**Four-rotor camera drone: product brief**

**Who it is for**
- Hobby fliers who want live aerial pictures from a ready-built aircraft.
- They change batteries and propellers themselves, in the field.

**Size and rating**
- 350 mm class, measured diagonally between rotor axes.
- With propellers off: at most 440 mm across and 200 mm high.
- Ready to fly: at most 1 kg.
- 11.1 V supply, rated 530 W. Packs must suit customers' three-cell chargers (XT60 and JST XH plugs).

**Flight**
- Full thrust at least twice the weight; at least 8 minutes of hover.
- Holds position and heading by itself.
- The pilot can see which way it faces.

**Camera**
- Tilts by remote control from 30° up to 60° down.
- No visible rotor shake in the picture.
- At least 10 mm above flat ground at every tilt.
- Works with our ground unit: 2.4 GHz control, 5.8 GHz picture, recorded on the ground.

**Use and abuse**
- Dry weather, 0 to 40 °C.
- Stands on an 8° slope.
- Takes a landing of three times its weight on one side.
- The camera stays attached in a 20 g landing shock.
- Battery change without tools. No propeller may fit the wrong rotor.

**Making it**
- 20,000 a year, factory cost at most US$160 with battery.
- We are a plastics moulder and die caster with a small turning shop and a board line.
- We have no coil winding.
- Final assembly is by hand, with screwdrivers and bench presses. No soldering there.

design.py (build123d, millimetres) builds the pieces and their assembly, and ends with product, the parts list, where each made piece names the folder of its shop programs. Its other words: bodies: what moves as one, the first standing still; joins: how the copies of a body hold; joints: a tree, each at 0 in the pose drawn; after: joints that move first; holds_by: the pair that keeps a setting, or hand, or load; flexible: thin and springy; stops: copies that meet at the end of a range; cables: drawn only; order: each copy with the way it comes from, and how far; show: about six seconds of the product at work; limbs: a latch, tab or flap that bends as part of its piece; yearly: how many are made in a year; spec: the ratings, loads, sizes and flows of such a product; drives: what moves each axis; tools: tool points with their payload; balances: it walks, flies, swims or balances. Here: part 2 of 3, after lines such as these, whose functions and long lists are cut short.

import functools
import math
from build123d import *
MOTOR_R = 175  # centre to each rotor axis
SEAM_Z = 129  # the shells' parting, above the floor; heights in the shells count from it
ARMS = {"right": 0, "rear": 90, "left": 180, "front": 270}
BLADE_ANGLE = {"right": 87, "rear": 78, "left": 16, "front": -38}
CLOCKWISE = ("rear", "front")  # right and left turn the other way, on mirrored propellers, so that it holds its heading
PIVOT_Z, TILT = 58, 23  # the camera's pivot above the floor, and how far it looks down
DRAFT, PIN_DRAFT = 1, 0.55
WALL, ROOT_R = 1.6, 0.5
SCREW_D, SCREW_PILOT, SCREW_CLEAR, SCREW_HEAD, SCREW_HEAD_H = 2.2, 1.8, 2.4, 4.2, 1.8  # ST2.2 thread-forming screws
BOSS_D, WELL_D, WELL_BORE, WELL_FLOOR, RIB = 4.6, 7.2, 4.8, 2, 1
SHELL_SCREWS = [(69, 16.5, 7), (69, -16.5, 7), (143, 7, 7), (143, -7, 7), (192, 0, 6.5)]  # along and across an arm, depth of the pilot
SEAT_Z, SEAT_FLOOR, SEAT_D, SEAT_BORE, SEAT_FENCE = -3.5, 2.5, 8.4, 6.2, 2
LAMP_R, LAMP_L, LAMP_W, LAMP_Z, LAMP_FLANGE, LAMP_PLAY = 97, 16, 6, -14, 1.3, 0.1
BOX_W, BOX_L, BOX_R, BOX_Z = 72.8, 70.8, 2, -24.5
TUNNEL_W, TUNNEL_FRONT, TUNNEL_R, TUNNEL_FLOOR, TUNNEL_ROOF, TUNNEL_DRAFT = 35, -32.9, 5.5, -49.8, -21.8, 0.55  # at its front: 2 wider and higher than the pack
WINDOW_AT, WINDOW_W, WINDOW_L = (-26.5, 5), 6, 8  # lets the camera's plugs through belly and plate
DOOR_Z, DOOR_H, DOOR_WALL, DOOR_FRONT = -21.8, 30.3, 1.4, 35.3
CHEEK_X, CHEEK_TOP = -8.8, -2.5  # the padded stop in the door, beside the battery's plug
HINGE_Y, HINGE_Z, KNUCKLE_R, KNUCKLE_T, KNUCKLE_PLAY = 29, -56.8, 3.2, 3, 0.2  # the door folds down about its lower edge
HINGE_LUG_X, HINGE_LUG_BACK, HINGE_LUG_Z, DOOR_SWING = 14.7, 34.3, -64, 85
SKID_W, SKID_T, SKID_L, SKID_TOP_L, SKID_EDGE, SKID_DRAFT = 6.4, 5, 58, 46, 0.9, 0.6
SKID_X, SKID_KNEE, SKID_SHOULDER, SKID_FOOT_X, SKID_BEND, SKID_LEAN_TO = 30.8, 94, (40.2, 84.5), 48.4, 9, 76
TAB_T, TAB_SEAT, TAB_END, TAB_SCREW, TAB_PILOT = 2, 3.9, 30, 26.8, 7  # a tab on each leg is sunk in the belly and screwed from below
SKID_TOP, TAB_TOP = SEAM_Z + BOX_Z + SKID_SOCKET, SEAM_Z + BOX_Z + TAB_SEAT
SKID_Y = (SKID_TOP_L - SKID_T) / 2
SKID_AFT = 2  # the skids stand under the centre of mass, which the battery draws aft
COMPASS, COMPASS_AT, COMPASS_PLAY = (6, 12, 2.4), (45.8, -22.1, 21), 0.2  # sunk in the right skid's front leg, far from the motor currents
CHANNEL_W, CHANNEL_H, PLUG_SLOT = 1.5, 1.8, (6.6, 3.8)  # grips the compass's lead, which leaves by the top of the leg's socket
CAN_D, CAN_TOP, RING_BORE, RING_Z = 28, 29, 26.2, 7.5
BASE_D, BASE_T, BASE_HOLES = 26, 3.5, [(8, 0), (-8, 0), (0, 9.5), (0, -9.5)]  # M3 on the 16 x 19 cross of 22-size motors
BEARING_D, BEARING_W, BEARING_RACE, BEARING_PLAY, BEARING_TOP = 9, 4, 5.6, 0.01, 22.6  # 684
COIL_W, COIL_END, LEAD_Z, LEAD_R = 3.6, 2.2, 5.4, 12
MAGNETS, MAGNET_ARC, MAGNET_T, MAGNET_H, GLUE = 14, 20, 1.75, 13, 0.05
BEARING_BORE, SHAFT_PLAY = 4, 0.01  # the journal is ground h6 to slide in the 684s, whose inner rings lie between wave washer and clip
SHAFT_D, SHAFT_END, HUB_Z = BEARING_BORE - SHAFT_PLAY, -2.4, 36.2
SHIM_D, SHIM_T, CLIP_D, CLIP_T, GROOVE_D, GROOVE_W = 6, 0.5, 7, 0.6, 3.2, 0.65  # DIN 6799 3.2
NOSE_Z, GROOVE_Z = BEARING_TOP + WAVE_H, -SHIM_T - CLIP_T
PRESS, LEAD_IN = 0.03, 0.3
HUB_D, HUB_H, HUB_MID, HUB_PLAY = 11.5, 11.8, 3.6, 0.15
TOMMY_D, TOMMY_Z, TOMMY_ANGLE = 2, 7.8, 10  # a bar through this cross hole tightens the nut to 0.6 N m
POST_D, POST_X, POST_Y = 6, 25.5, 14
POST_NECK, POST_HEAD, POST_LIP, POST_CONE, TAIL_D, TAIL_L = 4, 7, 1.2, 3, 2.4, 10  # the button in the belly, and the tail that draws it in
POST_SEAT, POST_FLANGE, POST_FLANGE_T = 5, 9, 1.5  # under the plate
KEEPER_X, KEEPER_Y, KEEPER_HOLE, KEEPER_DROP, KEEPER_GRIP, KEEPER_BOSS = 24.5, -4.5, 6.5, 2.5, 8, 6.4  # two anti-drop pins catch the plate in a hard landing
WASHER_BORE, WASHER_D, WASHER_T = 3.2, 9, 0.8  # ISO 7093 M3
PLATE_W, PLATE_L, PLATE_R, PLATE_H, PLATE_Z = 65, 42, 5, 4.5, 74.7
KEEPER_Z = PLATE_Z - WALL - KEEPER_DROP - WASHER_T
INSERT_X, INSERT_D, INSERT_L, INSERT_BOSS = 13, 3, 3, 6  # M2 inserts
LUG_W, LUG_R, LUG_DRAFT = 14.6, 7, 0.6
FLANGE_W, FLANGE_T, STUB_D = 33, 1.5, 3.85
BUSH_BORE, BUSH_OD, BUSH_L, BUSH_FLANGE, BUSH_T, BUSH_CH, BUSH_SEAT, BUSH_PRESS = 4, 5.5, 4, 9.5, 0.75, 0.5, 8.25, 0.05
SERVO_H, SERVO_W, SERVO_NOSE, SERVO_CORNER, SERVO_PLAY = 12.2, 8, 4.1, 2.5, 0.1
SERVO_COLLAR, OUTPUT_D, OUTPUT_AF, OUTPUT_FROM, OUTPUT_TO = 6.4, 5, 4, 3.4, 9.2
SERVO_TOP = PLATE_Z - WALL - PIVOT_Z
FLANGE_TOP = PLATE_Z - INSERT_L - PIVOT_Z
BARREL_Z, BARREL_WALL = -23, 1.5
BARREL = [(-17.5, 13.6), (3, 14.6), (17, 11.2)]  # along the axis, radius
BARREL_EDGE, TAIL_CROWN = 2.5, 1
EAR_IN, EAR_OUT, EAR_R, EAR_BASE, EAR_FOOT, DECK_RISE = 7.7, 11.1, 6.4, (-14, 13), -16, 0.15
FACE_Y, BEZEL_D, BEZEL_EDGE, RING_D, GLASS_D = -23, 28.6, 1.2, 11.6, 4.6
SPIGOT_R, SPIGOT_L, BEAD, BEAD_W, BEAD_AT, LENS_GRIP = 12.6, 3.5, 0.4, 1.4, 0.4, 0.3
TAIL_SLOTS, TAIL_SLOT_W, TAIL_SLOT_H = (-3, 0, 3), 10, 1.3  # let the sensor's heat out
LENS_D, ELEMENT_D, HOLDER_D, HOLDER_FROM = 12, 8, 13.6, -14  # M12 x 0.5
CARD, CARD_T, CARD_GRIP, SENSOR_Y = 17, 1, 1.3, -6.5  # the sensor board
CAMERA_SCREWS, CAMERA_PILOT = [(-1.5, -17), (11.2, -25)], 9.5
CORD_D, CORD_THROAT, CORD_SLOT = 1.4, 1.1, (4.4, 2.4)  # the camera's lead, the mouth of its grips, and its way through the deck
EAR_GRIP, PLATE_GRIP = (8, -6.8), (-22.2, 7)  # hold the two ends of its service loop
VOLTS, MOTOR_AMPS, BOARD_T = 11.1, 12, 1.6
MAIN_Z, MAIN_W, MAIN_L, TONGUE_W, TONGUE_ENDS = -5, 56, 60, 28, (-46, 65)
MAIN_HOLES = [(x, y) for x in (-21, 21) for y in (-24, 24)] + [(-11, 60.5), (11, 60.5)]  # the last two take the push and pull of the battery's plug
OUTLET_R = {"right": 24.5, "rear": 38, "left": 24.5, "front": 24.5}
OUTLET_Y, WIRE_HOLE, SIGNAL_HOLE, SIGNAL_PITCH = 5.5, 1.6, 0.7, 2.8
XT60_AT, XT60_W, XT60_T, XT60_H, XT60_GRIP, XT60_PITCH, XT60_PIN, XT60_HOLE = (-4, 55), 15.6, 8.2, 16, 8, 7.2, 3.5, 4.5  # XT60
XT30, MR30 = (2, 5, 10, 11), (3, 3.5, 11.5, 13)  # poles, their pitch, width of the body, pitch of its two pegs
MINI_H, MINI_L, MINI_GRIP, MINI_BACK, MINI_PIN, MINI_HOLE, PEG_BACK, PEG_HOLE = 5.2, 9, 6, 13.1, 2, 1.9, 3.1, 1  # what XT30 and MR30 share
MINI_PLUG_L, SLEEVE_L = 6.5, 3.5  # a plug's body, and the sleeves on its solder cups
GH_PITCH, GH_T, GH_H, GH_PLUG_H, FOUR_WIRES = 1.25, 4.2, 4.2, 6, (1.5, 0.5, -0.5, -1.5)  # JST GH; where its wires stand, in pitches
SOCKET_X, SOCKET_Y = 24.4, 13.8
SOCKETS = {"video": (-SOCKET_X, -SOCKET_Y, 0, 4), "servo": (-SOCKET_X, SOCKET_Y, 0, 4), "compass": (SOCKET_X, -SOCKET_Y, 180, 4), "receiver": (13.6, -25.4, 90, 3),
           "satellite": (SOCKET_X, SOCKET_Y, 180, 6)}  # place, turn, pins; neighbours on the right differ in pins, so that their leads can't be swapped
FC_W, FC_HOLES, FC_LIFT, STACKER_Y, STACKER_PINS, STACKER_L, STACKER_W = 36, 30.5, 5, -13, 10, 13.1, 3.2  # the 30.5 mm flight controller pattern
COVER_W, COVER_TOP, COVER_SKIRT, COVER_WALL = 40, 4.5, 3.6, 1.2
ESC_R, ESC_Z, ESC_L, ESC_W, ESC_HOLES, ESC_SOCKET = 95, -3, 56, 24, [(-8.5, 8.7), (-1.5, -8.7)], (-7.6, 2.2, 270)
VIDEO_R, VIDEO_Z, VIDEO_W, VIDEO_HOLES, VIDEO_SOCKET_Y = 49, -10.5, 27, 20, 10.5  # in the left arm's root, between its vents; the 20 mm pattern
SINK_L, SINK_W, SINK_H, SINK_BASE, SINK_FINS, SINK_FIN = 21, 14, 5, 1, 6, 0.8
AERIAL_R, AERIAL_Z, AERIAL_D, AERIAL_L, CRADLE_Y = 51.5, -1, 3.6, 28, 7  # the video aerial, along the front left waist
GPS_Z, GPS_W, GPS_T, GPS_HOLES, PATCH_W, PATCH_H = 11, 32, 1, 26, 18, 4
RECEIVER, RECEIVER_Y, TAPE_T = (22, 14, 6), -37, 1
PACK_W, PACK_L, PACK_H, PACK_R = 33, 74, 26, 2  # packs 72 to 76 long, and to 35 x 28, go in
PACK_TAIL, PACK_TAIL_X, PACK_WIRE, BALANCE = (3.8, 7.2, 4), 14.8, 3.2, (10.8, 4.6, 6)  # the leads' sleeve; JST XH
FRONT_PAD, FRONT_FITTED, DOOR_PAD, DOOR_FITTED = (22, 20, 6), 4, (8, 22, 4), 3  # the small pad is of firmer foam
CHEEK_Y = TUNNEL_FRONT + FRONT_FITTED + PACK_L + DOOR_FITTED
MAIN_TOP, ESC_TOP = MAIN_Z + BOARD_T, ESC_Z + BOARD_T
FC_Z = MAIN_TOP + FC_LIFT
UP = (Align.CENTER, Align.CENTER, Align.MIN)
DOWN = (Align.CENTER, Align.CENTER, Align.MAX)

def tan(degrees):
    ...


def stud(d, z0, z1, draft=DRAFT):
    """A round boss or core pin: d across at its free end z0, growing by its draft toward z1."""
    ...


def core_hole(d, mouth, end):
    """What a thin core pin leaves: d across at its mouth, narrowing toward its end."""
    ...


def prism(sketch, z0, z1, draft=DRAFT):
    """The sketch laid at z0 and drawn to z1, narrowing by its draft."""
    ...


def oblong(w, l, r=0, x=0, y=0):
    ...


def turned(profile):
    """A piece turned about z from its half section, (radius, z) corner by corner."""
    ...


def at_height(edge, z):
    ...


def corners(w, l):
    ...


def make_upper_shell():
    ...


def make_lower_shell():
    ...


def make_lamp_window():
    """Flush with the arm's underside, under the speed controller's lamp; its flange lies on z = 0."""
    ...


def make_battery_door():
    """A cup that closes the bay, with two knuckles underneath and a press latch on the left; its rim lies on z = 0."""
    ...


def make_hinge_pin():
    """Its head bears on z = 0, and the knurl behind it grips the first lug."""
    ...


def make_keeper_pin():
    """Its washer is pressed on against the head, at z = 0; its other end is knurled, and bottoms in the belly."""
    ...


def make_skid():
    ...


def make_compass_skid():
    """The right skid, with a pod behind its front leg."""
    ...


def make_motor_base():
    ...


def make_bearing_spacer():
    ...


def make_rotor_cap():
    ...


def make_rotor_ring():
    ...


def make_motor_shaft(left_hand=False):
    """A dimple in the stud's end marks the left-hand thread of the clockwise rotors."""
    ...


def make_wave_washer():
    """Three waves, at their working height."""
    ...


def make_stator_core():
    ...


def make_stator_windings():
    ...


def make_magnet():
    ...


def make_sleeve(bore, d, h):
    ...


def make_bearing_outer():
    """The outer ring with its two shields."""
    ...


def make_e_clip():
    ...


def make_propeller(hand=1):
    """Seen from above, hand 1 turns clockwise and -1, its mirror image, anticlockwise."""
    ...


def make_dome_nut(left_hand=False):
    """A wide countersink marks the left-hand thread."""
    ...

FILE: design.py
# ================================================================ camera mount
def make_damper_post():
    """A silicone post, drawn by its tail up through the plate, whose top lies on z = 0, and on through the belly."""
    h = SEAM_Z + BOX_Z - PLATE_Z
    button, tail = h + WALL, h + WALL + POST_LIP + POST_CONE
    return turned([(0, -WALL - POST_FLANGE_T), (POST_FLANGE / 2, -WALL - POST_FLANGE_T), (POST_FLANGE / 2, -WALL), (POST_SEAT / 2, -WALL), (POST_SEAT / 2, 0), (POST_D / 2, 0),
                   (POST_D / 2, h), (POST_NECK / 2, h), (POST_NECK / 2, button), (POST_HEAD / 2, button), (POST_HEAD / 2, button + POST_LIP), (TAIL_D / 2, tail),
                   (TAIL_D / 2, tail + TAIL_L - 1), (TAIL_D / 4, tail + TAIL_L), (0, tail + TAIL_L)])


def cord_grip(x, y, turn):
    """A keyhole that the camera's lead is pressed into, its mouth turned so far from +x."""
    with BuildSketch() as grip:
        with Locations(Pos(x, y) * Rot(0, 0, turn)):
            Circle(CORD_D / 2)
            Rectangle(3, CORD_THROAT, align=(Align.MIN, Align.CENTER))
    return grip.sketch


def make_camera_plate():
    """Its top lies on z = 0; underneath it is hollow inside a rim."""
    with BuildPart() as plate:
        add(prism(oblong(PLATE_W, PLATE_L, PLATE_R), -PLATE_H, 0))
        chamfer(plate.edges().group_by(Axis.Z)[-1], 0.4)
        add(prism(oblong(PLATE_W - 2 * WALL, PLATE_L - 2 * WALL, PLATE_R - WALL), -PLATE_H, -WALL), mode=Mode.SUBTRACT)
        fillet(plate.edges().filter_by(lambda edge: at_height(edge, -WALL)), ROOT_R)
        with Locations((INSERT_X, 0), (-INSERT_X, 0)):
            add(stud(INSERT_BOSS, -INSERT_L, -WALL))
            Hole(INSERT_D / 2)
        for y in (-1, 1):  # fences that locate the bracket and stiffen the plate
            add(prism(oblong(FLANGE_W, RIB + 0.1, y=y * (LUG_R + 0.85)), -WALL, -PLATE_H, 0.6))
            add(prism(oblong(SERVO_H - 2, RIB + 0.1, y=y * (SERVO_W + SERVO_PLAY + RIB + 0.1) / 2), -WALL, 0.1 - INSERT_L, 0.6))  # takes the servo's torque
        tongue = PIVOT_Z + SERVO_COLLAR / 2 + 0.4 - PLATE_Z
        add(prism(oblong(1.45, SERVO_COLLAR + 0.1, x=SERVO_H / 2 + 0.75), -WALL, tongue, PIN_DRAFT))  # closes the bracket's slot over the servo
        with Locations(corners(2 * POST_X, 2 * POST_Y)):
            add(turned([(0, -WALL), (POST_SEAT / 2 + 0.5, -WALL), (POST_SEAT / 2, 0.5 - WALL), (POST_SEAT / 2, 0), (0, 0)]), mode=Mode.SUBTRACT)
        with Locations((KEEPER_X, KEEPER_Y), (-KEEPER_X, KEEPER_Y)):
            Hole(KEEPER_HOLE / 2)
        add([prism(outline, -WALL, 0, 0) for outline in (oblong(WINDOW_W, WINDOW_L, 1.5, *WINDOW_AT), cord_grip(*PLATE_GRIP, 180))], mode=Mode.SUBTRACT)
    return plate.part


def servo_outline(play, top):
    lean = (top + SERVO_NOSE) * tan(LUG_DRAFT) * bool(play)
    w = (SERVO_W + play) / 2
    with BuildSketch() as outline:
        Polygon((-w, -SERVO_NOSE), (w, -SERVO_NOSE), (w + lean, top), (-w - lean, top), align=None)
        fillet(outline.vertices().group_by(Axis.Y)[0], SERVO_CORNER)
    return outline.sketch


def bracket_pocket(top=FLANGE_TOP):
    """The servo's room in the lug, with the slot for its collar."""
    h, lean = (SERVO_H + SERVO_PLAY) / 2, (top + SERVO_NOSE) * tan(LUG_DRAFT)
    r = SERVO_COLLAR / 2 + SERVO_PLAY / 2
    with BuildPart() as pocket:
        with BuildSketch(Plane.YZ):
            add(servo_outline(SERVO_PLAY, top))
        extrude(amount=LUG_W, both=True)
        with BuildSketch(Plane.XZ):
            Polygon((-h, -SERVO_NOSE), (h, -SERVO_NOSE), (h + lean, top), (-h - lean, top), align=None)
        extrude(amount=LUG_R, both=True, mode=Mode.INTERSECT)
        with BuildSketch(Plane.YZ):
            Circle(r)
            Polygon((-r, 0), (r, 0), (r + top * tan(LUG_DRAFT), top), (-r - top * tan(LUG_DRAFT), top), align=None)
        extrude(amount=OUTPUT_TO + 0.3)
    return pocket.part


def make_camera_bracket():
    w, lean, under = LUG_W / 2, tan(LUG_DRAFT), FLANGE_TOP - FLANGE_T
    with BuildPart() as bracket:
        with BuildSketch(Plane.YZ):
            Circle(LUG_R)
            Polygon((-LUG_R, 0), (LUG_R, 0), (LUG_R + FLANGE_TOP * lean, FLANGE_TOP), (-LUG_R - FLANGE_TOP * lean, FLANGE_TOP), align=None)
        extrude(amount=FLANGE_W / 2, both=True)
        with BuildSketch(Plane.XZ):
            side = [(w - LUG_R * lean, -LUG_R), (w + under * lean, under), (FLANGE_W / 2, under), (FLANGE_W / 2, FLANGE_TOP)]
            Polygon(*side, *[(-x, z) for x, z in side[::-1]], align=None)
        extrude(amount=2 * LUG_R, both=True, mode=Mode.INTERSECT)
        with BuildSketch(Plane.YZ):
            Circle(STUB_D / 2)
        extrude(amount=-EAR_OUT + 0.1)
        chamfer(bracket.edges().filter_by(GeomType.CIRCLE).filter_by(lambda edge: abs(edge.arc_center.X + EAR_OUT) < 0.2), LEAD_IN)
        add(bracket_pocket(), mode=Mode.SUBTRACT)
        with Locations((INSERT_X, 0, FLANGE_TOP), (-INSERT_X, 0, FLANGE_TOP)):
            Hole(1.1, FLANGE_T)
    return bracket.part


def make_servo_case():
    with BuildPart() as case:
        with BuildSketch(Plane.YZ):
            add(servo_outline(0, SERVO_TOP))
        extrude(amount=SERVO_H / 2, both=True)
        with BuildSketch(Plane.YZ):
            Circle(SERVO_COLLAR / 2)
        extrude(amount=LUG_W / 2)
        with BuildSketch(Plane.YZ.offset(OUTPUT_FROM - 0.1)):
            Circle(OUTPUT_D / 2 + 0.05)
        extrude(amount=LUG_W, mode=Mode.SUBTRACT)
    return case.part


def double_flat(play=0):
    with BuildSketch() as outline:
        Circle((OUTPUT_D + play) / 2)
        Rectangle(OUTPUT_AF + play, 2 * OUTPUT_D, mode=Mode.INTERSECT)
    return outline.sketch


def make_servo_output():
    with BuildPart() as output:
        with BuildSketch(Plane.YZ.offset(OUTPUT_FROM)):
            Circle(OUTPUT_D / 2)
        extrude(amount=EAR_IN - 0.1 - OUTPUT_FROM)
        with BuildSketch(Plane.YZ.offset(OUTPUT_FROM)):
            add(double_flat())
        extrude(amount=OUTPUT_TO - OUTPUT_FROM)
        with Locations(Plane.YZ.offset(OUTPUT_TO)):
            Hole(1.25, 5.2)  # M2.5
    return output.part


# ================================================================ camera
BARREL_AXIS = Axis((0, 0, BARREL_Z), (0, 1, 0))
ALONG_BARREL = Plane((0, 0, BARREL_Z), x_dir=(1, 0, 0), z_dir=(0, 1, 0))


def barrel(inset):
    """The camera's body, inset from its skin; in front a spigot carries the bezel."""
    (y0, r0), (y1, r1), (y2, r2) = BARREL
    nose = y0 - SPIGOT_L - inset
    with BuildPart() as body:
        with BuildSketch(Plane.YZ) as section:
            with Locations((0, BARREL_Z)):
                Polygon((nose, 0), (y2 - inset + TAIL_CROWN, 0), (y2 - inset, r2 - inset * 0.8), (y1, r1 - inset), (y0 + inset, r0 - inset), (y0 + inset - 0.1, SPIGOT_R - inset), (nose, SPIGOT_R - inset), align=None)
            fillet(section.vertices().sort_by(Axis.X)[-2], BARREL_EDGE - inset)
        revolve(axis=BARREL_AXIS)
    return body.part


def ear(side):
    """An ear's outline, drawn from the parting outward with its draft."""
    with BuildSketch() as outline:
        with BuildLine():
            a = PointArcTangentLine((EAR_BASE[0], EAR_FOOT), CenterArc((0, 0), EAR_R, 0, 360, mode=Mode.PRIVATE), Side.LEFT)
            b = PointArcTangentLine((EAR_BASE[1], EAR_FOOT), CenterArc((0, 0), EAR_R, 0, 360, mode=Mode.PRIVATE), Side.RIGHT)
            ThreePointArc(a @ 1, (0, EAR_R), b @ 1)
            Line(a @ 0, b @ 0)
        make_face()
    return prism(outline.sketch, 0, side * EAR_OUT).moved(Plane.YZ.location)


def ear_gap(side, drop=0):
    """The room for the lug between the ears, over a deck that follows the barrel's back."""
    line = [(y, BARREL_Z + r + DECK_RISE - drop) for y, r in BARREL]
    with BuildPart() as gap:
        with BuildSketch(Plane.YZ) as outline:
            Polygon(*line, (line[-1][0], 2 * EAR_R), (line[0][0], 2 * EAR_R), align=None)
        extrude(amount=EAR_IN * math.hypot(1, tan(DRAFT)), dir=(side, 0, tan(DRAFT)))
    return gap.part


def camera_wells(grow=0):
    return [stud(WELL_BORE + 2 * grow, -WELL_FLOOR + grow, -16).moved(Plane.YZ.location * Pos(y, z)) for y, z in CAMERA_SCREWS]


def tail_slots(side):
    return [prism(oblong(4, TAIL_SLOT_H, x=BARREL[-1][0] + 0.2, y=BARREL_Z + z), 0, side * TAIL_SLOT_W / 2).moved(Plane.YZ.location) for z in TAIL_SLOTS]


def cord_slot():
    """Lets the lead out through the left half's deck."""
    return prism(oblong(CORD_SLOT[1], 6, x=EAR_GRIP[0], y=BARREL_Z + BARREL[1][1] - 2), 0, -CORD_SLOT[0]).moved(Plane.YZ.location)


def bead():
    """The ring inside the bezel, and its groove in the spigot; z runs back from the face."""
    end = BARREL[0][0] - FACE_Y - BEAD_AT
    return turned([(SPIGOT_R + 0.2, end + 0.3), (SPIGOT_R - BEAD, end - 0.6), (SPIGOT_R - BEAD, end - BEAD_W + BEAD / 2), (SPIGOT_R + 0.2, end - BEAD_W - 0.1)])


def make_camera_half(side):
    """The right half (side 1) is driven by the servo and takes the screws' threads; the left (-1) carries the bush and their heads."""
    with BuildPart() as lug:
        add(ear(side))
        add(ear_gap(side), mode=Mode.SUBTRACT)
    with BuildPart() as fittings:
        with Locations(Plane.YZ):  # a slotted rib holds the sensor board
            add(prism(oblong(CARD_T + 2.4, 2 * BARREL[1][1], x=SENSOR_Y, y=BARREL_Z), side * 15, side * (CARD / 2 - CARD_GRIP), 0.6))
        with Locations([Plane.YZ.location * Pos(y, z) for y, z in CAMERA_SCREWS]):
            add(stud(BOSS_D, 0, 15) if side > 0 else stud(WELL_D, 0, -15))
        add(barrel(BARREL_WALL / 2), mode=Mode.INTERSECT)
    with BuildPart() as half:
        add([barrel(0), lug.part])
        add(barrel(BARREL_WALL), mode=Mode.SUBTRACT)
        split(bisect_by=Plane.YZ, keep=Keep.TOP if side > 0 else Keep.BOTTOM)
        add(fittings.part)
        with Locations((0, SENSOR_Y, BARREL_Z)):
            Box(CARD + 0.2, CARD_T + 0.2, CARD + 0.2, mode=Mode.SUBTRACT)
        add([*tail_slots(side), bead().moved(ALONG_BARREL.location * Pos(0, 0, FACE_Y))], mode=Mode.SUBTRACT)
        with Locations([Plane.YZ.location * Pos(y, z) for y, z in CAMERA_SCREWS]):
            add(core_hole(SCREW_PILOT, 0, CAMERA_PILOT) if side > 0 else stud(SCREW_CLEAR, 0, -WELL_FLOOR, 0), mode=Mode.SUBTRACT)
        if side > 0:
            with BuildSketch(Plane.YZ):
                add(double_flat(0.1))
            extrude(amount=OUTPUT_TO, mode=Mode.SUBTRACT)
            with Locations(Plane.YZ.offset(EAR_OUT)):
                CounterSinkHole(1.35, 2.8, EAR_OUT - EAR_IN, 90)
        else:
            add([*camera_wells(), cord_slot(), prism(cord_grip(*EAR_GRIP, 20), 1 - EAR_IN, -EAR_OUT, 0).moved(Plane.YZ.location)], mode=Mode.SUBTRACT)
            with Locations(Plane.YZ):
                add([stud(BUSH_OD - BUSH_PRESS, 0, -EAR_OUT, 0), stud(BUSH_FLANGE + 0.2, 0, -BUSH_SEAT, 0)], mode=Mode.SUBTRACT)  # the flange is shut in against the lug
    return half.part


def make_lens_bezel():
    """The black face, a soft cap that is stretched over the halves' spigot and steadies the lens; its front lies on z = 0."""
    r, h, hole = BEZEL_D / 2, BARREL[0][0] - FACE_Y, (RING_D - LENS_GRIP) / 2
    with BuildPart() as bezel:
        with BuildSketch(Plane.XZ) as section:
            Polygon((hole, 0), (r - h * tan(DRAFT), 0), (r, h), (SPIGOT_R + 0.05, h), (SPIGOT_R, WALL), (hole, WALL), align=None)
            fillet(section.vertices().group_by(Axis.Y)[0].sort_by(Axis.X)[-1], BEZEL_EDGE)
        revolve(axis=Axis.Z)
        add(bead())
    return bezel.part


def make_lens_barrel():
    """Its red nose stands through the bezel; z runs back from the face."""
    end = SENSOR_Y - FACE_Y - 3
    return turned([(GLASS_D / 2, -0.5), (RING_D / 2 - 0.4, -0.5), (RING_D / 2, -0.1), (RING_D / 2, 3), (LENS_D / 2, 3), (LENS_D / 2, end), (GLASS_D / 2, end),
                   (GLASS_D / 2, end - 1), (ELEMENT_D / 2, end - 1), (ELEMENT_D / 2, 1), (GLASS_D / 2, 1)])


def make_lens_glass():
    with BuildPart() as glass:
        Cylinder(GLASS_D / 2, 1.5, align=UP)
        fillet(glass.edges().sort_by(Axis.Z)[0], 1)
        with Locations((0, 0, 1.5)):
            Cylinder(ELEMENT_D / 2, SENSOR_Y - FACE_Y - 5, align=UP)  # the stack of elements
    return glass.part


def make_sensor_board():
    with BuildPart() as board:
        Box(CARD, CARD, CARD_T)
        with Locations((0, 0, -CARD_T / 2)):
            Cylinder(HOLDER_D / 2, SENSOR_Y - CARD_T / 2 - HOLDER_FROM, align=DOWN)
        with Locations((0, 0, HOLDER_FROM - SENSOR_Y)):
            Cylinder(LENS_D / 2, SENSOR_Y - HOLDER_FROM - 1.5, align=UP, mode=Mode.SUBTRACT)
        with Locations((0, 5, CARD_T / 2)):
            Box(6, 3, 1.2, align=UP)  # the sleeved joints of its lead
    return board.part


# ================================================================ electrics
def make_video_board():
    """Encoder and transmitter under a finned sink, with a socket for its supply, one for the camera and one for the aerial."""
    with BuildPart() as board:
        add(prism(oblong(VIDEO_W, VIDEO_W, 2), 0, BOARD_T, 0))
        with Locations(corners(VIDEO_HOLES, VIDEO_HOLES)):
            Hole(SCREW_CLEAR / 2)
        with Locations((0, 0, BOARD_T)):
            Box(SINK_L, SINK_W, SINK_BASE, align=UP)
            with GridLocations(1, (SINK_W - SINK_FIN) / (SINK_FINS - 1), 1, SINK_FINS):
                Box(SINK_L, SINK_FIN, SINK_H, align=UP)
        with Locations(*VIDEO_SOCKETS):
            add(make_signal_socket(4))
        with Locations((*U_FL, BOARD_T)):
            Cylinder(1, 2.2, align=UP)  # U.FL, with its plug
    return board.part


def make_video_aerial():
    with BuildPart() as aerial:
        Cylinder(AERIAL_D / 2, AERIAL_L)
        fillet(aerial.edges().filter_by(GeomType.CIRCLE), 1)
    return aerial.part


def outlet_spots(arm):
    """Where an arm's leads leave the main board, along and across that arm: plus, minus, then throttle, ground, direction and status."""
    r = OUTLET_R[arm]
    return [(r, -OUTLET_Y), (r, OUTLET_Y), *((r + x, y) for x, y in corners(SIGNAL_PITCH, SIGNAL_PITCH))]


def outlet_pads(arm):
    return [tuple(Vector(spot).rotate(Axis.Z, ARMS[arm]))[:2] for spot in outlet_spots(arm)]


def poles(kind):
    """Where the contacts of an XT30 or MR30 lie across it."""
    return [(k - (kind[0] - 1) / 2) * kind[1] for k in range(kind[0])]


VIDEO_SOCKETS = [Pos(0, side * VIDEO_SOCKET_Y, BOARD_T) * Rot(0, 0, -90 * side) for side in (-1, 1)]
U_FL = (VIDEO_W / 2 - 1.5, -5)
XT60_PINS = [(XT60_AT[0], XT60_AT[1] + side * XT60_PITCH / 2) for side in (-1, 1)]
ESC_ENDS = ((-1, XT30), (1, MR30))


def make_main_board():
    with BuildPart() as board:
        with BuildSketch() as outline:
            Rectangle(MAIN_W, MAIN_L)
            with Locations((0, sum(TONGUE_ENDS) / 2)):
                Rectangle(TONGUE_W, TONGUE_ENDS[1] - TONGUE_ENDS[0])
            fillet(outline.vertices(), 2)
        extrude(amount=BOARD_T)
        with Locations(MAIN_HOLES + corners(FC_HOLES, FC_HOLES)):
            Hole(SCREW_CLEAR / 2)
        with Locations(XT60_PINS):
            Hole(XT60_HOLE / 2)
        with Locations([pad for arm in ARMS for pad in outlet_pads(arm)[:2]]):
            Hole(WIRE_HOLE / 2)
        with Locations([pad for arm in ARMS for pad in outlet_pads(arm)[2:]]):
            Hole(SIGNAL_HOLE / 2)
    return board.part


def make_flight_controller():
    with BuildPart() as board:
        with BuildSketch():
            RectangleRounded(FC_W, FC_W, 2)
        extrude(amount=BOARD_T)
        with Locations(corners(FC_HOLES, FC_HOLES)):
            Hole(SCREW_CLEAR / 2)
    return board.part


def make_speed_controller():
    with BuildPart() as board:
        with BuildSketch():
            RectangleRounded(ESC_L, ESC_W, 3)
        extrude(amount=BOARD_T)
        with Locations(ESC_HOLES):
            Hole(SCREW_CLEAR / 2)
        for end, kind in ESC_ENDS:
            with Locations([(end * (ESC_L / 2 - MINI_BACK), y) for y in poles(kind)]):
                Hole(MINI_HOLE / 2)
            with Locations([(end * (ESC_L / 2 - PEG_BACK), side * kind[3] / 2) for side in (-1, 1)]):
                Hole(PEG_HOLE / 2)
    return board.part


def mini_outline(kind, inset):
    """An XT30 or MR30 seen from its mouth, about its contacts."""
    with BuildSketch() as outline:
        Rectangle(kind[2] - 2 * inset, MINI_H - 2 * inset)
        chamfer(outline.vertices().group_by(Axis.X)[0], 1.6 - 0.6 * inset)  # the key, on the minus side
    return outline.sketch


def make_mini_socket(kind):
    """An XT30PW or MR30PW: it lies on the board at z = 0, its mouth at x = 0 facing +x."""
    mouth = Plane.YZ.location * Pos(0, MINI_H / 2)
    with BuildPart() as socket:
        add(prism(mini_outline(kind, 0), 0, -MINI_L, 0).moved(mouth))
        add(prism(mini_outline(kind, 0.6), 0, -MINI_GRIP, 0).moved(mouth), mode=Mode.SUBTRACT)
        for y in poles(kind):
            add([stud(MINI_PIN, -1, -MINI_BACK - 1, 0).moved(mouth * Pos(y, 0)), stud(MINI_HOLE - 0.3, MINI_H / 2, -BOARD_T - 1, 0).moved(Pos(-MINI_BACK, y))])
        for side in (-1, 1):
            with Locations((-PEG_BACK, side * kind[3] / 2)):
                Box(2, kind[3] - kind[2] + 0.4, MINI_H - 1.8, align=UP)
                add(stud(PEG_HOLE - 0.2, 0, -BOARD_T - 1, 0))
    return socket.part


def make_mini_plug(kind):
    """The XT30U or MR30 on the lead, placed as in its socket."""
    mouth = Plane.YZ.location * Pos(0, MINI_H / 2)
    with BuildPart() as plug:
        add([prism(mini_outline(kind, 0), 0, MINI_PLUG_L, 0).moved(mouth), prism(mini_outline(kind, 0.6), 0, 0.3 - MINI_GRIP, 0).moved(mouth)])
        for y in poles(kind):
            add(stud(MINI_PIN + 1, MINI_PLUG_L, MINI_PLUG_L + SLEEVE_L, 0).moved(mouth * Pos(y, 0)))
            add(stud(MINI_PIN, -0.5, -MINI_GRIP, 0).moved(mouth * Pos(y, 0)), mode=Mode.SUBTRACT)
    return plug.part


def cover_wells(grow=0):
    return [stud(WELL_BORE + 2 * grow, COVER_WALL - grow, COVER_TOP + 1).moved(Pos(x, y)) for x, y in corners(FC_HOLES, FC_HOLES)]


def make_controller_cover():
    """Keeps the rotors' draught off the barometer; the wells of its screws stand on the flight controller at z = 0."""
    inside = COVER_W - 2 * COVER_WALL
    with BuildSketch() as cross:
        for turn in (0, 90):
            Rectangle(inside - 2 * COVER_SKIRT * tan(DRAFT), FC_HOLES - WELL_D, rotation=turn)
        fillet(cross.vertices().filter_by(lambda corner: max(abs(corner.X), abs(corner.Y)) < FC_HOLES / 2), WELL_D / 2)
    with BuildPart() as cover:
        add(prism(oblong(COVER_W, COVER_W, 3.5), -COVER_SKIRT, COVER_TOP))
        fillet(cover.edges().group_by(Axis.Z)[-1], 1.5)
        add([prism(oblong(inside, inside, 3.5 - COVER_WALL), -COVER_SKIRT, 0), prism(cross.sketch, 0, COVER_TOP - COVER_WALL)], mode=Mode.SUBTRACT)
        add(cover_wells(), mode=Mode.SUBTRACT)
        with Locations(corners(FC_HOLES, FC_HOLES)):
            add(stud(SCREW_CLEAR, 0, COVER_WALL, 0), mode=Mode.SUBTRACT)
    return cover.part

def make_stacker_socket():
    with BuildPart() as socket:
        Box(STACKER_L, STACKER_W, FC_LIFT - 1, align=UP)
        with Locations((0, 0, FC_LIFT - 1)):
            with GridLocations(1.27, 1.27, STACKER_PINS, 2):
                Box(0.4, 0.4, 3, align=DOWN, mode=Mode.SUBTRACT)
    return socket.part


def make_stacker_header():
    with BuildPart() as header:
        Box(STACKER_L, STACKER_W, 1, align=DOWN)
        with GridLocations(1.27, 1.27, STACKER_PINS, 2):
            Box(0.4, 0.4, 3.8, align=DOWN)
    return header.part


def make_signal_socket(pins):
    with BuildPart() as socket:
        Box(GH_T, (pins - 1) * GH_PITCH + 4.5, GH_H, align=UP)
        with Locations((0.3, 0, 1)):
            Box(2.4, (pins - 1) * GH_PITCH + 2.5, GH_H, align=UP, mode=Mode.SUBTRACT)
    return socket.part


def make_signal_plug(pins):
    with BuildPart() as plug:
        with Locations((0.3, 0, 1)):
            Box(2.4 + PRESS, (pins - 1) * GH_PITCH + 2.5, GH_PLUG_H - 1, align=UP)
        with Locations((-1.3, 0, GH_H + 0.2)):
            Box(1.2, 3, GH_PLUG_H - GH_H - 0.2, align=UP)  # latch, which keys it
    return plug.part


def xt60_outline(inset):
    with BuildSketch() as outline:
        Rectangle(XT60_W - 2 * inset, XT60_T - 2 * inset)
        chamfer(outline.vertices().group_by(Axis.X)[0], 2.6 - 0.6 * inset)  # the key, on the minus side
    return outline.sketch


def make_battery_socket():
    """Hangs under the main board, from z = 0."""
    with BuildPart() as socket:
        add(prism(xt60_outline(0), 0, -XT60_H, 0))
        add(prism(xt60_outline(0.9), -XT60_GRIP, -XT60_H, 0), mode=Mode.SUBTRACT)
        with GridLocations(XT60_PITCH, 1, 2, 1):
            add([stud(XT60_PIN, 0, 1.5 - XT60_H, 0), stud(XT60_HOLE - 0.3, 0, BOARD_T + 1, 0)])
    return socket.part


def make_battery_plug():
    with BuildPart() as plug:
        add([prism(xt60_outline(0), 0, -XT60_GRIP, 0), prism(xt60_outline(0.9), 0, XT60_GRIP - 0.3, 0)])
        with GridLocations(XT60_PITCH, 1, 2, 1):
            add(stud(XT60_PIN, 1, XT60_GRIP, 0), mode=Mode.SUBTRACT)
            add(stud(PACK_WIRE + 2, -XT60_GRIP, -XT60_GRIP - SLEEVE_L, 0))
    return plug.part


def make_battery():
    with BuildPart() as pack:
        add(prism(oblong(PACK_W, PACK_L, PACK_R, y=PACK_L / 2), 0, PACK_H, 0))
        with Locations((PACK_TAIL_X, PACK_L - PACK_R, PACK_H)):
            Box(PACK_TAIL[0], PACK_TAIL[1] + PACK_R, PACK_TAIL[2], align=(Align.CENTER, Align.MIN, Align.MAX))  # the leads' strain relief
        with Locations(Plane.XZ.offset(BALANCE[2] - PACK_L).location * Pos(0, PACK_H / 4)):  # the charger's balance socket
            Box(*BALANCE, align=DOWN, mode=Mode.SUBTRACT)
            with GridLocations(2.5, 1, 4, 1):
                Box(0.64, 0.64, BALANCE[2] - 1, align=DOWN)
    return pack.part


def make_satellite_module():
    with BuildPart() as module:
        add(prism(oblong(GPS_W, GPS_W, 2), 0, GPS_T, 0))
        add(prism(oblong(PATCH_W, PATCH_W, 1), GPS_T, GPS_T + PATCH_H, 0))  # ceramic patch aerial
        add(prism(oblong(16, 12), 0, -2.4, 0))  # receiver under its shield
        add(prism(oblong(4, 10, x=GPS_W / 2 - 2), 0, -2.4, 0))  # lead's socket
        with Locations(corners(GPS_HOLES, GPS_HOLES)):
            Hole(SCREW_CLEAR / 2)
    return module.part


def make_block(w, l, h):
    with BuildPart() as block:
        add(prism(oblong(w, l, 1), 0, h, 0))
    return block.part


# ================================================================ standard fasteners
def make_tapping_screw(length):
    r, head = SCREW_D / 2, SCREW_HEAD / 2
    with BuildPart() as screw:
        add(turned([(0, -length), (0.2, -length), (r, 1.8 - length), (r, 0), (head, 0), (head, 1.05), (1.4, SCREW_HEAD_H), (0, SCREW_HEAD_H)]))
        with Locations((0, 0, SCREW_HEAD_H)):
            for turn in (0, 90):
                Box(2, 0.5, 1, rotation=(0, 0, turn), align=DOWN, mode=Mode.SUBTRACT)
    return screw.part


def make_socket_screw(d, length, head, key):
    """head: its half section from the shank up; key: the socket's size across flats."""
    with BuildPart() as screw:
        add(turned([(0, -length), (0.4 * d, -length), (d / 2, 0.1 * d - length), *head, (0, head[-1][1])]))
        with BuildSketch(Plane.XY.offset(head[-1][1])):
            RegularPolygon(key / 2, 6, major_radius=False)
        extrude(amount=-1.1, mode=Mode.SUBTRACT)
    return screw.part


def make_insert():
    with BuildPart() as insert:
        Cylinder(INSERT_D / 2, INSERT_L, align=DOWN)
        Hole(1)  # M2
    return insert.part


def make_pivot_bush():
    """Its flange seats on z = 0."""
    with BuildPart() as bush:
        with Locations((0, 0, BUSH_T - BUSH_L)):
            Cylinder(BUSH_OD / 2, BUSH_L, align=UP)
        chamfer(bush.edges().filter_by(GeomType.CIRCLE).sort_by(Axis.Z)[0], BUSH_CH, BUSH_CH * tan(30), reference=bush.faces().filter_by(GeomType.CYLINDER)[0])
        Cylinder(BUSH_FLANGE / 2, BUSH_T, align=UP)
        Cylinder(BUSH_BORE / 2, 3 * BUSH_L, mode=Mode.SUBTRACT)
        rims = bush.edges().filter_by(GeomType.CIRCLE)
        chamfer(rims.group_by(Axis.Z)[-1].sort_by(SortBy.RADIUS)[0], 0.3 * BUSH_T)
        fillet(rims.group_by(Axis.Z)[-1].sort_by(SortBy.RADIUS)[-1], 0.2 * BUSH_T)
    return bush.part


# ================================================================ places
SHELL = Pos(0, 0, SEAM_Z)
FLIP = Rot(180, 0, 0)
ARM_AT = {arm: SHELL * Rot(0, 0, angle) for arm, angle in ARMS.items()}
MOTOR_AT = {arm: at * Pos(MOTOR_R, 0, SEAT_Z) for arm, at in ARM_AT.items()}
ROTOR_AT = {arm: at * Rot(0, 0, BLADE_ANGLE[arm] - ARMS[arm]) for arm, at in MOTOR_AT.items()}
PIVOT = Pos(0, 0, PIVOT_Z)
CAMERA = PIVOT * Rot(TILT, 0, 0)
OPTICS = CAMERA * ALONG_BARREL.location
DOOR = SHELL * Pos(0, 0, DOOR_Z)
SKIDS = Pos(0, SKID_AFT)
SOCKET_AT = {name: SHELL * Pos(x, y, MAIN_TOP) * Rot(0, 0, turn) for name, (x, y, turn, _) in SOCKETS.items()}
SOCKET_AT |= {arm: at * Pos(ESC_R + ESC_SOCKET[0], ESC_SOCKET[1], ESC_TOP) * Rot(0, 0, ESC_SOCKET[2]) for arm, at in ARM_AT.items()}
FOUR_PINS = [name for name in SOCKET_AT if name not in ("receiver", "satellite")]
VIDEO = SHELL * Pos(-VIDEO_R, 0, VIDEO_Z)
AERIAL = SHELL * Rot(0, 0, 225) * Plane.XZ.location * Pos(AERIAL_R, AERIAL_Z)
INLET_AT = {arm: at * Pos(ESC_R - ESC_L / 2, 0, ESC_TOP) * Rot(0, 0, 180) for arm, at in ARM_AT.items()}
PHASES_AT = {arm: at * Pos(ESC_R + ESC_L / 2, 0, ESC_TOP) for arm, at in ARM_AT.items()}
XT60 = SHELL * Pos(*XT60_AT, MAIN_Z) * Rot(0, 0, 90)
PACK = SHELL * Pos(0, TUNNEL_FRONT, TUNNEL_FLOOR) * Rot(-TUNNEL_DRAFT, 0, 0) * Pos(0, FRONT_FITTED, 0)
CHEEK = DOOR * Pos(CHEEK_X - DOOR_PAD[0] / 2 - 0.2, CHEEK_Y, DOOR_WALL - DOOR_H) * Rot(90 - 0.6, 0, 0) * Pos(0, PACK_H / 2 + 0.5)
NUT_AT = {arm: at * Rot(0, 0, TOMMY_ANGLE - ARMS[arm]) * Pos(0, 0, HUB_Z + HUB_H) for arm, at in MOTOR_AT.items()}
BEARING_Z = (0, BEARING_TOP - BEARING_W)

if __name__ == "__main__":
    post, window, esc = make_damper_post(), make_lamp_window(), make_speed_controller()
    base, spacer, core, windings = make_motor_base(), make_bearing_spacer(), make_stator_core(), make_stator_windings()
    cap, ring, magnet, shaft, nut = make_rotor_cap(), make_rotor_ring(), make_magnet(), make_motor_shaft(), make_dome_nut()
    left_shaft, left_nut = make_motor_shaft(left_hand=True), make_dome_nut(left_hand=True)
    outer_ring, inner_ring = make_bearing_outer(), make_sleeve(BEARING_BORE, BEARING_RACE, BEARING_W)
    shim, clip, wave = make_sleeve(BEARING_BORE + 0.05, SHIM_D, SHIM_T), make_e_clip(), make_wave_washer()
    clockwise, anticlockwise = make_propeller(1), make_propeller(-1)
    short_screw, screw, stack_screw = make_tapping_screw(6.5), make_tapping_screw(8), make_tapping_screw(16)
    motor_screw = make_socket_screw(3, 6, [(1.5, 0), (2.85, 0), (2.85, 0.25), (2.6, 0.7), (1.3, 1.65)], 2)
    bracket_screw = make_socket_screw(2, 4, [(1, 0), (1.9, 0), (1.9, 1.8), (1.7, 2)], 1.5)
    pivot_screw = make_socket_screw(2.5, 6, [(1.25, -1.55), (2.8, 0)], 1.5)
    insert, stack_spacer = make_insert(), make_sleeve(2.7, 5, FC_LIFT)
    socket, plug = make_signal_socket(4), make_signal_plug(4)
    arm_socket, arm_plug, motor_socket, motor_plug = make_mini_socket(XT30), make_mini_plug(XT30), make_mini_socket(MR30), make_mini_plug(MR30)
    keeper, keeper_washer = make_keeper_pin(), make_sleeve(WASHER_BORE, WASHER_D, WASHER_T)
    assembly = Compound(children=[
        SHELL * make_lower_shell(),  # Lower shell-1
        SHELL * make_upper_shell(),  # Upper shell-1
        *[at * Pos(x, y, -WELL_FLOOR) * FLIP * screw for at in ARM_AT.values() for x, y, _ in SHELL_SCREWS],  # Shell screw
        *[at * Pos(LAMP_R, 0, LAMP_Z) * window for at in ARM_AT.values()],  # Lamp window
        DOOR * make_battery_door(),  # Battery door-1
        SHELL * Plane.YZ.location * Pos(HINGE_Y, HINGE_Z, -HINGE_LUG_X - KNUCKLE_T / 2) * make_hinge_pin(),  # Hinge pin-1
        SKIDS * Rot(0, 0, 180) * make_skid(),  # Skid-1
        SKIDS * make_compass_skid(),  # Compass skid-1
        SKIDS * Pos(*COMPASS_AT) * Plane.YZ.location * FLIP * make_block(*COMPASS),  # Compass-1
        *[SKIDS * Pos(x, y, TAB_TOP - TAB_T) * FLIP * screw for x, y in corners(2 * SKID_X, 2 * TAB_SCREW)],  # Skid screw
        *[at * base for at in MOTOR_AT.values()],  # Motor base
        *[at * Pos(x, y, -SEAT_FLOOR) * FLIP * motor_screw for at in MOTOR_AT.values() for x, y in BASE_HOLES],  # Motor screw
        *[at * Pos(0, 0, z) * outer_ring for at in MOTOR_AT.values() for z in BEARING_Z],  # Bearing outer ring
        *[at * Pos(0, 0, z) * inner_ring for at in MOTOR_AT.values() for z in BEARING_Z],  # Bearing inner ring
        *[at * Pos(0, 0, BEARING_W) * spacer for at in MOTOR_AT.values()],  # Bearing spacer
        *[at * core for at in MOTOR_AT.values()],  # Stator core
        *[at * windings for at in MOTOR_AT.values()],  # Stator windings
        *[at * cap for at in ROTOR_AT.values()],  # Rotor cap
        *[at * Pos(0, 0, RING_Z) * ring for at in ROTOR_AT.values()],  # Rotor ring
        *[at * Rot(0, 0, 360 * k / MAGNETS) * magnet for at in ROTOR_AT.values() for k in range(MAGNETS)],  # Rotor magnet
        *[at * shaft for arm, at in ROTOR_AT.items() if arm not in CLOCKWISE],  # Motor shaft
        *[at * left_shaft for arm, at in ROTOR_AT.items() if arm in CLOCKWISE],  # Left-hand motor shaft
        *[at * Pos(0, 0, BEARING_TOP) * wave for at in ROTOR_AT.values()],  # Wave washer
        *[at * Pos(0, 0, -SHIM_T) * shim for at in ROTOR_AT.values()],  # Shaft washer
        *[at * Pos(0, 0, GROOVE_Z) * clip for at in ROTOR_AT.values()],  # Shaft clip
        *[at * Pos(0, 0, HUB_Z) * clockwise for arm, at in ROTOR_AT.items() if arm in CLOCKWISE],  # Clockwise propeller
        *[at * Pos(0, 0, HUB_Z) * anticlockwise for arm, at in ROTOR_AT.items() if arm not in CLOCKWISE],  # Anticlockwise propeller
        *[at * nut for arm, at in NUT_AT.items() if arm not in CLOCKWISE],  # Dome nut
        *[at * left_nut for arm, at in NUT_AT.items() if arm in CLOCKWISE],  # Left-hand dome nut
        *[at * Pos(ESC_R, 0, ESC_Z) * esc for at in ARM_AT.values()],  # Speed controller
        *[at * Pos(ESC_R + x, y, ESC_TOP) * screw for at in ARM_AT.values() for x, y in ESC_HOLES],  # Arm board screw
        *[at * arm_socket for at in INLET_AT.values()],  # Arm socket
        *[at * arm_plug for at in INLET_AT.values()],  # Arm plug
        *[at * motor_socket for at in PHASES_AT.values()],  # Motor socket
        *[at * motor_plug for at in PHASES_AT.values()],  # Motor plug
        SHELL * Pos(0, 0, MAIN_Z) * make_main_board(),  # Main board-1
        *[SHELL * Pos(x, y, MAIN_TOP) * screw for x, y in MAIN_HOLES],  # Main board screw
        XT60 * make_battery_socket(),  # Battery socket-1
        *[SOCKET_AT[name] * socket for name in FOUR_PINS],  # Signal socket
        *[SOCKET_AT[name] * plug for name in FOUR_PINS],  # Signal plug
        SOCKET_AT["receiver"] * make_signal_socket(SOCKETS["receiver"][-1]),  # Receiver socket-1
        SOCKET_AT["receiver"] * make_signal_plug(SOCKETS["receiver"][-1]),  # Receiver plug-1
        SOCKET_AT["satellite"] * make_signal_socket(6),  # Satellite socket-1
        SOCKET_AT["satellite"] * make_signal_plug(6),  # Satellite plug-1
        SHELL * Pos(0, STACKER_Y, MAIN_TOP) * make_stacker_socket(),  # Stacker socket-1
        SHELL * Pos(0, STACKER_Y, FC_Z) * make_stacker_header(),  # Stacker header-1
        *[SHELL * Pos(x, y, MAIN_TOP) * stack_spacer for x, y in corners(FC_HOLES, FC_HOLES)],  # Stack spacer
        SHELL * Pos(0, 0, FC_Z) * make_flight_controller(),  # Flight controller-1
        SHELL * Pos(0, 0, FC_Z + BOARD_T) * make_controller_cover(),  # Controller cover-1
        *[SHELL * Pos(x, y, FC_Z + BOARD_T + COVER_WALL) * stack_screw for x, y in corners(FC_HOLES, FC_HOLES)],  # Stack screw
        SHELL * Pos(0, RECEIVER_Y, MAIN_TOP) * make_block(RECEIVER[0] - 2, RECEIVER[1] - 2, TAPE_T),  # Receiver tape-1
        SHELL * Pos(0, RECEIVER_Y, MAIN_TOP + TAPE_T) * make_block(*RECEIVER),  # Radio receiver-1
        SHELL * Pos(0, 0, GPS_Z) * make_satellite_module(),  # Satellite module-1
        *[SHELL * Pos(x, y, GPS_Z) * FLIP * short_screw for x, y in corners(GPS_HOLES, GPS_HOLES)],  # Satellite screw
        SHELL * Pos(0, TUNNEL_FRONT, (TUNNEL_FLOOR + TUNNEL_ROOF) / 2) * Rot(-90, 0, 0) * make_block(*FRONT_PAD),  # Battery pad-1
        CHEEK * make_block(*DOOR_PAD),  # Door pad-1
        PACK * make_battery(),  # Battery-1
        XT60 * Pos(0, 0, -XT60_H) * make_battery_plug(),  # Battery plug-1
        *[Pos(x, y, PLATE_Z) * post for x, y in corners(2 * POST_X, 2 * POST_Y)],  # Damper post
        *[Pos(x, KEEPER_Y, KEEPER_Z) * keeper for x in (-KEEPER_X, KEEPER_X)],  # Anti-drop pin
        *[Pos(x, KEEPER_Y, KEEPER_Z) * keeper_washer for x in (-KEEPER_X, KEEPER_X)],  # Anti-drop washer
        Pos(0, 0, PLATE_Z) * make_camera_plate(),  # Camera plate-1
        *[Pos(x, 0, PLATE_Z) * insert for x in (-INSERT_X, INSERT_X)],  # Plate insert
        PIVOT * make_camera_bracket(),  # Camera bracket-1
        *[PIVOT * Pos(x, 0, FLANGE_TOP - FLANGE_T) * FLIP * bracket_screw for x in (-INSERT_X, INSERT_X)],  # Bracket screw
        PIVOT * make_servo_case(),  # Tilt servo case-1
        CAMERA * make_servo_output(),  # Tilt servo output-1
        CAMERA * make_camera_half(1),  # Camera right half-1
        CAMERA * make_camera_half(-1),  # Camera left half-1
        CAMERA * Plane.YZ.offset(EAR_OUT).location * pivot_screw,  # Pivot screw-1
        CAMERA * Plane.YZ.offset(-BUSH_SEAT).location * make_pivot_bush(),  # Pivot bush-1
        *[CAMERA * Pos(-WELL_FLOOR, y, z) * Rot(0, -90, 0) * screw for y, z in CAMERA_SCREWS],  # Camera screw
        OPTICS * Pos(0, 0, FACE_Y) * make_lens_bezel(),  # Lens bezel-1
        OPTICS * Pos(0, 0, FACE_Y) * make_lens_barrel(),  # Lens barrel-1
        OPTICS * Pos(0, 0, FACE_Y - 0.5) * make_lens_glass(),  # Lens glass-1
        OPTICS * Pos(0, 0, SENSOR_Y) * make_sensor_board(),  # Sensor board-1
        VIDEO * make_video_board(),  # Video board-1
        *[VIDEO * Pos(x, y, BOARD_T) * short_screw for x, y in corners(VIDEO_HOLES, VIDEO_HOLES)],  # Video screw
        *[VIDEO * at * plug for at in VIDEO_SOCKETS],  # Video plug
        AERIAL * make_video_aerial(),  # Video aerial-1
    ])


# ================================================================ product
HANDED = {"Propeller": ("Anticlockwise propeller", "Clockwise propeller"), "Motor shaft": ("Motor shaft", "Left-hand motor shaft"), "Dome nut": ("Dome nut", "Left-hand dome nut")}


def copies(name, count, first=1):
    return [f"{name}-{first + k}" for k in range(count)]


def of_motor(name, k, each=1):
    """The copies of a piece in motor k, counted from 0."""
    if name not in HANDED:
        return copies(name, each, k * each + 1)
    clockwise = [arm in CLOCKWISE for arm in ARMS]
    return copies(HANDED[name][clockwise[k]], 1, clockwise[:k + 1].count(clockwise[k]))


def point(at, x, y, z):
    return (at * Pos(x, y, z)).position


def thread(male, d, pitch, start, end, **words):
    return {"male": male, "d": d, "pitch": pitch, "from": list(start), "to": list(end), **words}


def lead(d, finish, way, at=Pos(), on_camera=0, bend=3.3):
    """A wire along the corners of its way, bent at so many diameters; its first corners may ride on the camera."""
    way = [point(at, *p) for p in way]
    runs = [(b - a).normalized() for a, b in zip(way, way[1:])]
    stops = [(0, way[0], runs[0])]
    for k, (u, v) in enumerate(zip(runs, runs[1:]), 1):
        back = bend * d * tan(u.get_angle(v) / 2)
        stops += [(k, way[k] - u * back, u), (k, way[k] + v * back, v)]
    stops.append((len(way) - 1, way[-1], runs[-1]))
    return {"d": d, "finish": finish, "through": [["camera" if k < on_camera else "frame", [round(c, 2) for c in p], [round(c, 3) for c in u]] for k, p, u in stops]}


def plug_top(at, pin=0, above=0):
    """Where a wire enters a signal plug."""
    return point(at, 0.3, pin * GH_PITCH, GH_PLUG_H + above)


def arm_leads(arm):
    """Supply and signal leads, soldered to the main board on the bench, and the motor's own three; each ends in a plug, and arches so that this can be drawn."""
    at, spots, axis = ARM_AT[arm], outlet_spots(arm), ESC_TOP + MINI_H / 2
    inlet, phases = ESC_R - ESC_L / 2 - MINI_PLUG_L - SLEEVE_L, ESC_R + ESC_L / 2 + MINI_PLUG_L + SLEEVE_L
    arch = 4.5 if arm == "rear" else 7
    leads = [lead(2, colour, [(r, y, MAIN_TOP), (r, y, arch), (inlet - 11, y * 0.8, arch), (inlet - 3, pole, axis), (inlet, pole, axis)], at)
             for (r, y), pole, colour in zip(spots, poles(XT30), ("red plastic", "black plastic"))]
    for (r, y), pin, colour in zip(spots[2:], FOUR_WIRES, ("white plastic", "black plastic", "blue plastic", "green plastic")):
        end = (at.inverse() * Pos(plug_top(SOCKET_AT[arm], pin))).position
        high = 9 + (r < OUTLET_R[arm])
        leads.append(lead(0.8, colour, [(r, y, MAIN_TOP), (r, y, high), (end.X - 10, y, high), (end.X, end.Y, high), end], at))
    for pole, colour in zip(poles(MR30), ("red plastic", "yellow plastic", "black plastic")):
        leads.append(lead(1.6, colour, [(phases, pole, axis), (139, pole, axis), (148, pole * 0.8, axis), (157, pole / 2, SEAT_Z + LEAD_Z), (MOTOR_R - LEAD_R, pole / 2, SEAT_Z + LEAD_Z)], at))
    return leads


def pack_lead(k, colour):
    """A hanging loop, 47 long, from the pack's corner to its plug; it rolls down as the plug is drawn, and its bend stays the same."""
    end = point(PACK, PACK_TAIL_X, PACK_L + PACK_TAIL[1] * (0.26 + 0.48 * k), PACK_H - PACK_TAIL[2])
    plug = point(SHELL, *XT60_PINS[k], MAIN_Z - XT60_H - XT60_GRIP - SLEEVE_L)
    low = SEAM_Z + TUNNEL_FLOOR + PACK_WIRE / 2
    return lead(PACK_WIRE, colour, [plug, (plug.X, plug.Y, low), (end.X, end.Y, low), end], bend=3)


def arch(start, end, high):
    """Up from one point, across at that height in the shell, and down into another."""
    return [start, (start.X, start.Y, SEAM_Z + high), (end.X, end.Y, SEAM_Z + high), end]


def compass_way():
    """Up the channel in the leg, round the main board's edge and down into its plug."""
    x, y, z = COMPASS_AT
    sunk = CHANNEL_H - CORD_D / 2 - 0.15 - SKID_W / 2
    middle = lambda height: -SKID_Y - max(0, 1 - height / SKID_LEAN_TO) * (SKID_L - SKID_TOP_L) / 2
    splay = lambda height: SKID_FOOT_X - (SKID_FOOT_X - SKID_SHOULDER[0]) * height / SKID_SHOULDER[1]
    leg = [(splay(height), height) for height in (z + COMPASS[1] / 2, SKID_LEAN_TO)] + [SKID_SHOULDER, (SKID_X, SKID_KNEE), (SKID_X, SKID_TOP + 2)]
    end = plug_top(SOCKET_AT["compass"])
    return [point(SKIDS, u + sunk, middle(height), height) for u, height in leg] + arch(Vector(MAIN_W / 2 + 6, end.Y, SEAM_Z + MAIN_Z), end, 8)


UNDER_PLATE, OVER_BELLY = PLATE_Z - (WALL + INSERT_L) / 2, SEAM_Z + BOX_Z + 5
SERVO_WAY = [(-SERVO_H / 2, 2.8, UNDER_PLATE), (-11, 4.4, UNDER_PLATE), (WINDOW_AT[0] - 1, 3.5, UNDER_PLATE), (WINDOW_AT[0] - 1, 3.5, OVER_BELLY), (-MAIN_W / 2 - 3, 5, OVER_BELLY + 8),
             *arch(Vector(-MAIN_W / 2 - 3, SOCKET_Y, SEAM_Z + MAIN_Z + 2), plug_top(SOCKET_AT["servo"]), 6)]
IN_CAMERA = [(0, SENSOR_Y + CARD_T / 2 + 1.2, BARREL_Z - 5), (0, 4, BARREL_Z - 5), (-0.8, EAR_GRIP[0], BARREL_Z + 9.5), (-4.2, *EAR_GRIP), (-17, *EAR_GRIP)]
SERVICE_LOOP = [(-17.5, 24, 56), (PLATE_GRIP[0], 22, 67), (*PLATE_GRIP, 67)]  # 46 long between its grips, which lie 15 to 28 apart over the tilt range
CAMERA_WAY = [*(point(CAMERA, *p) for p in IN_CAMERA), *SERVICE_LOOP, (*PLATE_GRIP, PLATE_Z + 4), (WINDOW_AT[0] + 1, 7.5, PLATE_Z + 16), (WINDOW_AT[0] + 1, 7.5, OVER_BELLY),
              *arch(Vector(-33.8, 9.5, SEAM_Z + VIDEO_Z), plug_top(VIDEO * VIDEO_SOCKETS[1]), 3)]
AERIAL_WAY = [point(VIDEO, *U_FL, BOARD_T + 2.2), point(VIDEO, *U_FL, 9.5), point(AERIAL, -4, 0, AERIAL_L / 2 + 8), point(AERIAL, 0, 0, AERIAL_L / 2 + 5), point(AERIAL, 0, 0, AERIAL_L / 2)]
RECEIVER_Z = MAIN_TOP + TAPE_T + RECEIVER[2] / 2
RECEIVER_WAY = [*(point(SHELL, x, RECEIVER_Y, z) for x, z in ((RECEIVER[0] / 2, RECEIVER_Z), (18, RECEIVER_Z), (20, 10))), plug_top(SOCKET_AT["receiver"], 0, 7.4), plug_top(SOCKET_AT["receiver"])]
GPS_LOOP = [(GPS_W / 2, 0, 9.8), (23, 0, 9.8), (21, -21, 12), (-21, -21, 12), (-21, 22, 12), (SOCKET_X - 0.3, 25, 10), (SOCKET_X - 0.3, SOCKET_Y, 10)]  # long enough to lay the upper shell aside
ROTATING = ("Rotor cap", "Rotor ring", "Motor shaft", "Wave washer", "Shaft washer", "Shaft clip", "Propeller", "Dome nut")
BLUE, RED, AMBER, BLACK = "#1c2f9e paint", "#8c1420 plastic", "#a8701c plastic", "black plastic"
STATOR = "wound stator 2212 for a brushless outrunner motor, 12 slots, 1200 rpm/V, 11.1 V, 12 A, 16 A peak"
SERVO = "sub-micro digital servo motor 19 x 8 x 15, metal gears, potentiometer, 5 V 0.4 A, 0.06 N m"
LENS = "M12 x 0.5 board lens, 120 deg, f/2.7, red nose"


def motor_steps(k):
    one = lambda name: of_motor(name, k)
    (outer_low, outer_high), (inner_low, inner_high) = of_motor("Bearing outer ring", k, 2), of_motor("Bearing inner ring", k, 2)
    slot = (list(ROTOR_AT.values())[k] * Pos(-1, 0, 0)).position - list(ROTOR_AT.values())[k].position
    return {"group": f"motor {k + 1}", "steps": [
        {"put": one("Motor base")},
        {"put": [outer_high, inner_high], "from": [0, 0, -1], "travel": 26},
        {"put": one("Bearing spacer"), "from": [0, 0, -1], "travel": 22},
        {"put": [outer_low, inner_low], "from": [0, 0, -1], "travel": 8},
        {"put": one("Stator core") + one("Stator windings"), "from": [0, 0, 1], "travel": 22},
        {"group": f"bell {k + 1}", "steps": [
            {"put": one("Rotor cap")},
            {"put": one("Rotor ring"), "from": [0, 0, -1], "travel": 8},
            {"put": of_motor("Rotor magnet", k, MAGNETS), "from": [0, 0, -1], "travel": 18},
            {"put": one("Motor shaft"), "from": [0, 0, 1], "travel": 34},
            {"put": one("Wave washer"), "from": [0, 0, -1], "travel": 28}]},  # the finished bell is balanced with putty to G6.3
        {"put": [f"@bell {k + 1}"], "from": [0, 0, 1], "travel": 30},  # its oiled journal slides through both bearings
        {"put": one("Shaft washer"), "from": [0, 0, -1], "travel": 5},
        {"put": one("Shaft clip"), "from": list(slot), "travel": 18}]}


def arm_steps(k):
    """A speed controller with its three sockets."""
    parts = [f"Arm socket-{k + 1}", f"Motor socket-{k + 1}", f"Signal socket-{FOUR_PINS.index(list(ARMS)[k]) + 1}"]
    return {"group": f"speed controller {k + 1}", "steps": [{"put": [f"Speed controller-{k + 1}"]}, {"put": parts, "from": ABOVE, "travel": 8}]}


def plug_step(copy, at):
    """A plug is lowered in front of its socket and pushed home."""
    return {"put": [copy], "path": [list(point(at, MINI_GRIP, 0, 0) - at.position), [0, 0, 20]]}


def motor_joins(k):
    one = lambda name: of_motor(name, k)[0]
    return [*[[ring, one("Motor base"), "press"] for ring in of_motor("Bearing outer ring", k, 2)],
            [one("Stator core"), one("Motor base"), "press"], [one("Rotor ring"), one("Rotor cap"), "press"], [one("Motor shaft"), one("Rotor cap"), "press"],
            [one("Shaft clip"), one("Motor shaft"), "snap"],
            *[[piece, one("Rotor ring"), "glue"] for piece in of_motor("Rotor magnet", k, MAGNETS)]]


ABOVE, BELOW, LEFT, RIGHT = [0, 0, 1], [0, 0, -1], [-1, 0, 0], [1, 0, 0]
AHEAD = list(point(CAMERA, 0, -1, 0) - CAMERA.position)

product = {
    "name": "Quadcopter camera drone",
    "yearly": 20000,
    "balances": True,
    "pieces": {
        "Lower shell": {"folder": "lower_shell", "material": "ABS", "finish": BLUE},
        "Upper shell": {"folder": "upper_shell", "material": "ABS", "finish": BLUE},
        "Battery door": {"folder": "battery_door", "material": "ABS", "finish": BLUE},
        "Hinge pin": {"folder": "hinge_pin", "material": "stainless steel 304", "finish": "stainless steel"},
        "Lamp window": {"folder": "lamp_window", "material": "PC", "finish": "clear"},
        "Skid": {"folder": "skid", "material": "PA6-GF30", "finish": BLACK},
        "Compass skid": {"folder": "compass_skid", "material": "PA6-GF30", "finish": BLACK},
        "Anti-drop pin": {"folder": "keeper_pin", "material": "stainless steel 304", "finish": "stainless steel"},
        "Motor base": {"folder": "motor_base", "material": "aluminium A380", "finish": "aluminium"},
        "Bearing spacer": {"folder": "bearing_spacer", "material": "aluminium 6061-T6", "finish": "aluminium"},
        "Rotor cap": {"folder": "rotor_cap", "material": "aluminium A380", "finish": "aluminium"},
        "Rotor ring": {"folder": "rotor_ring", "material": "mild steel S235", "finish": "nickel"},
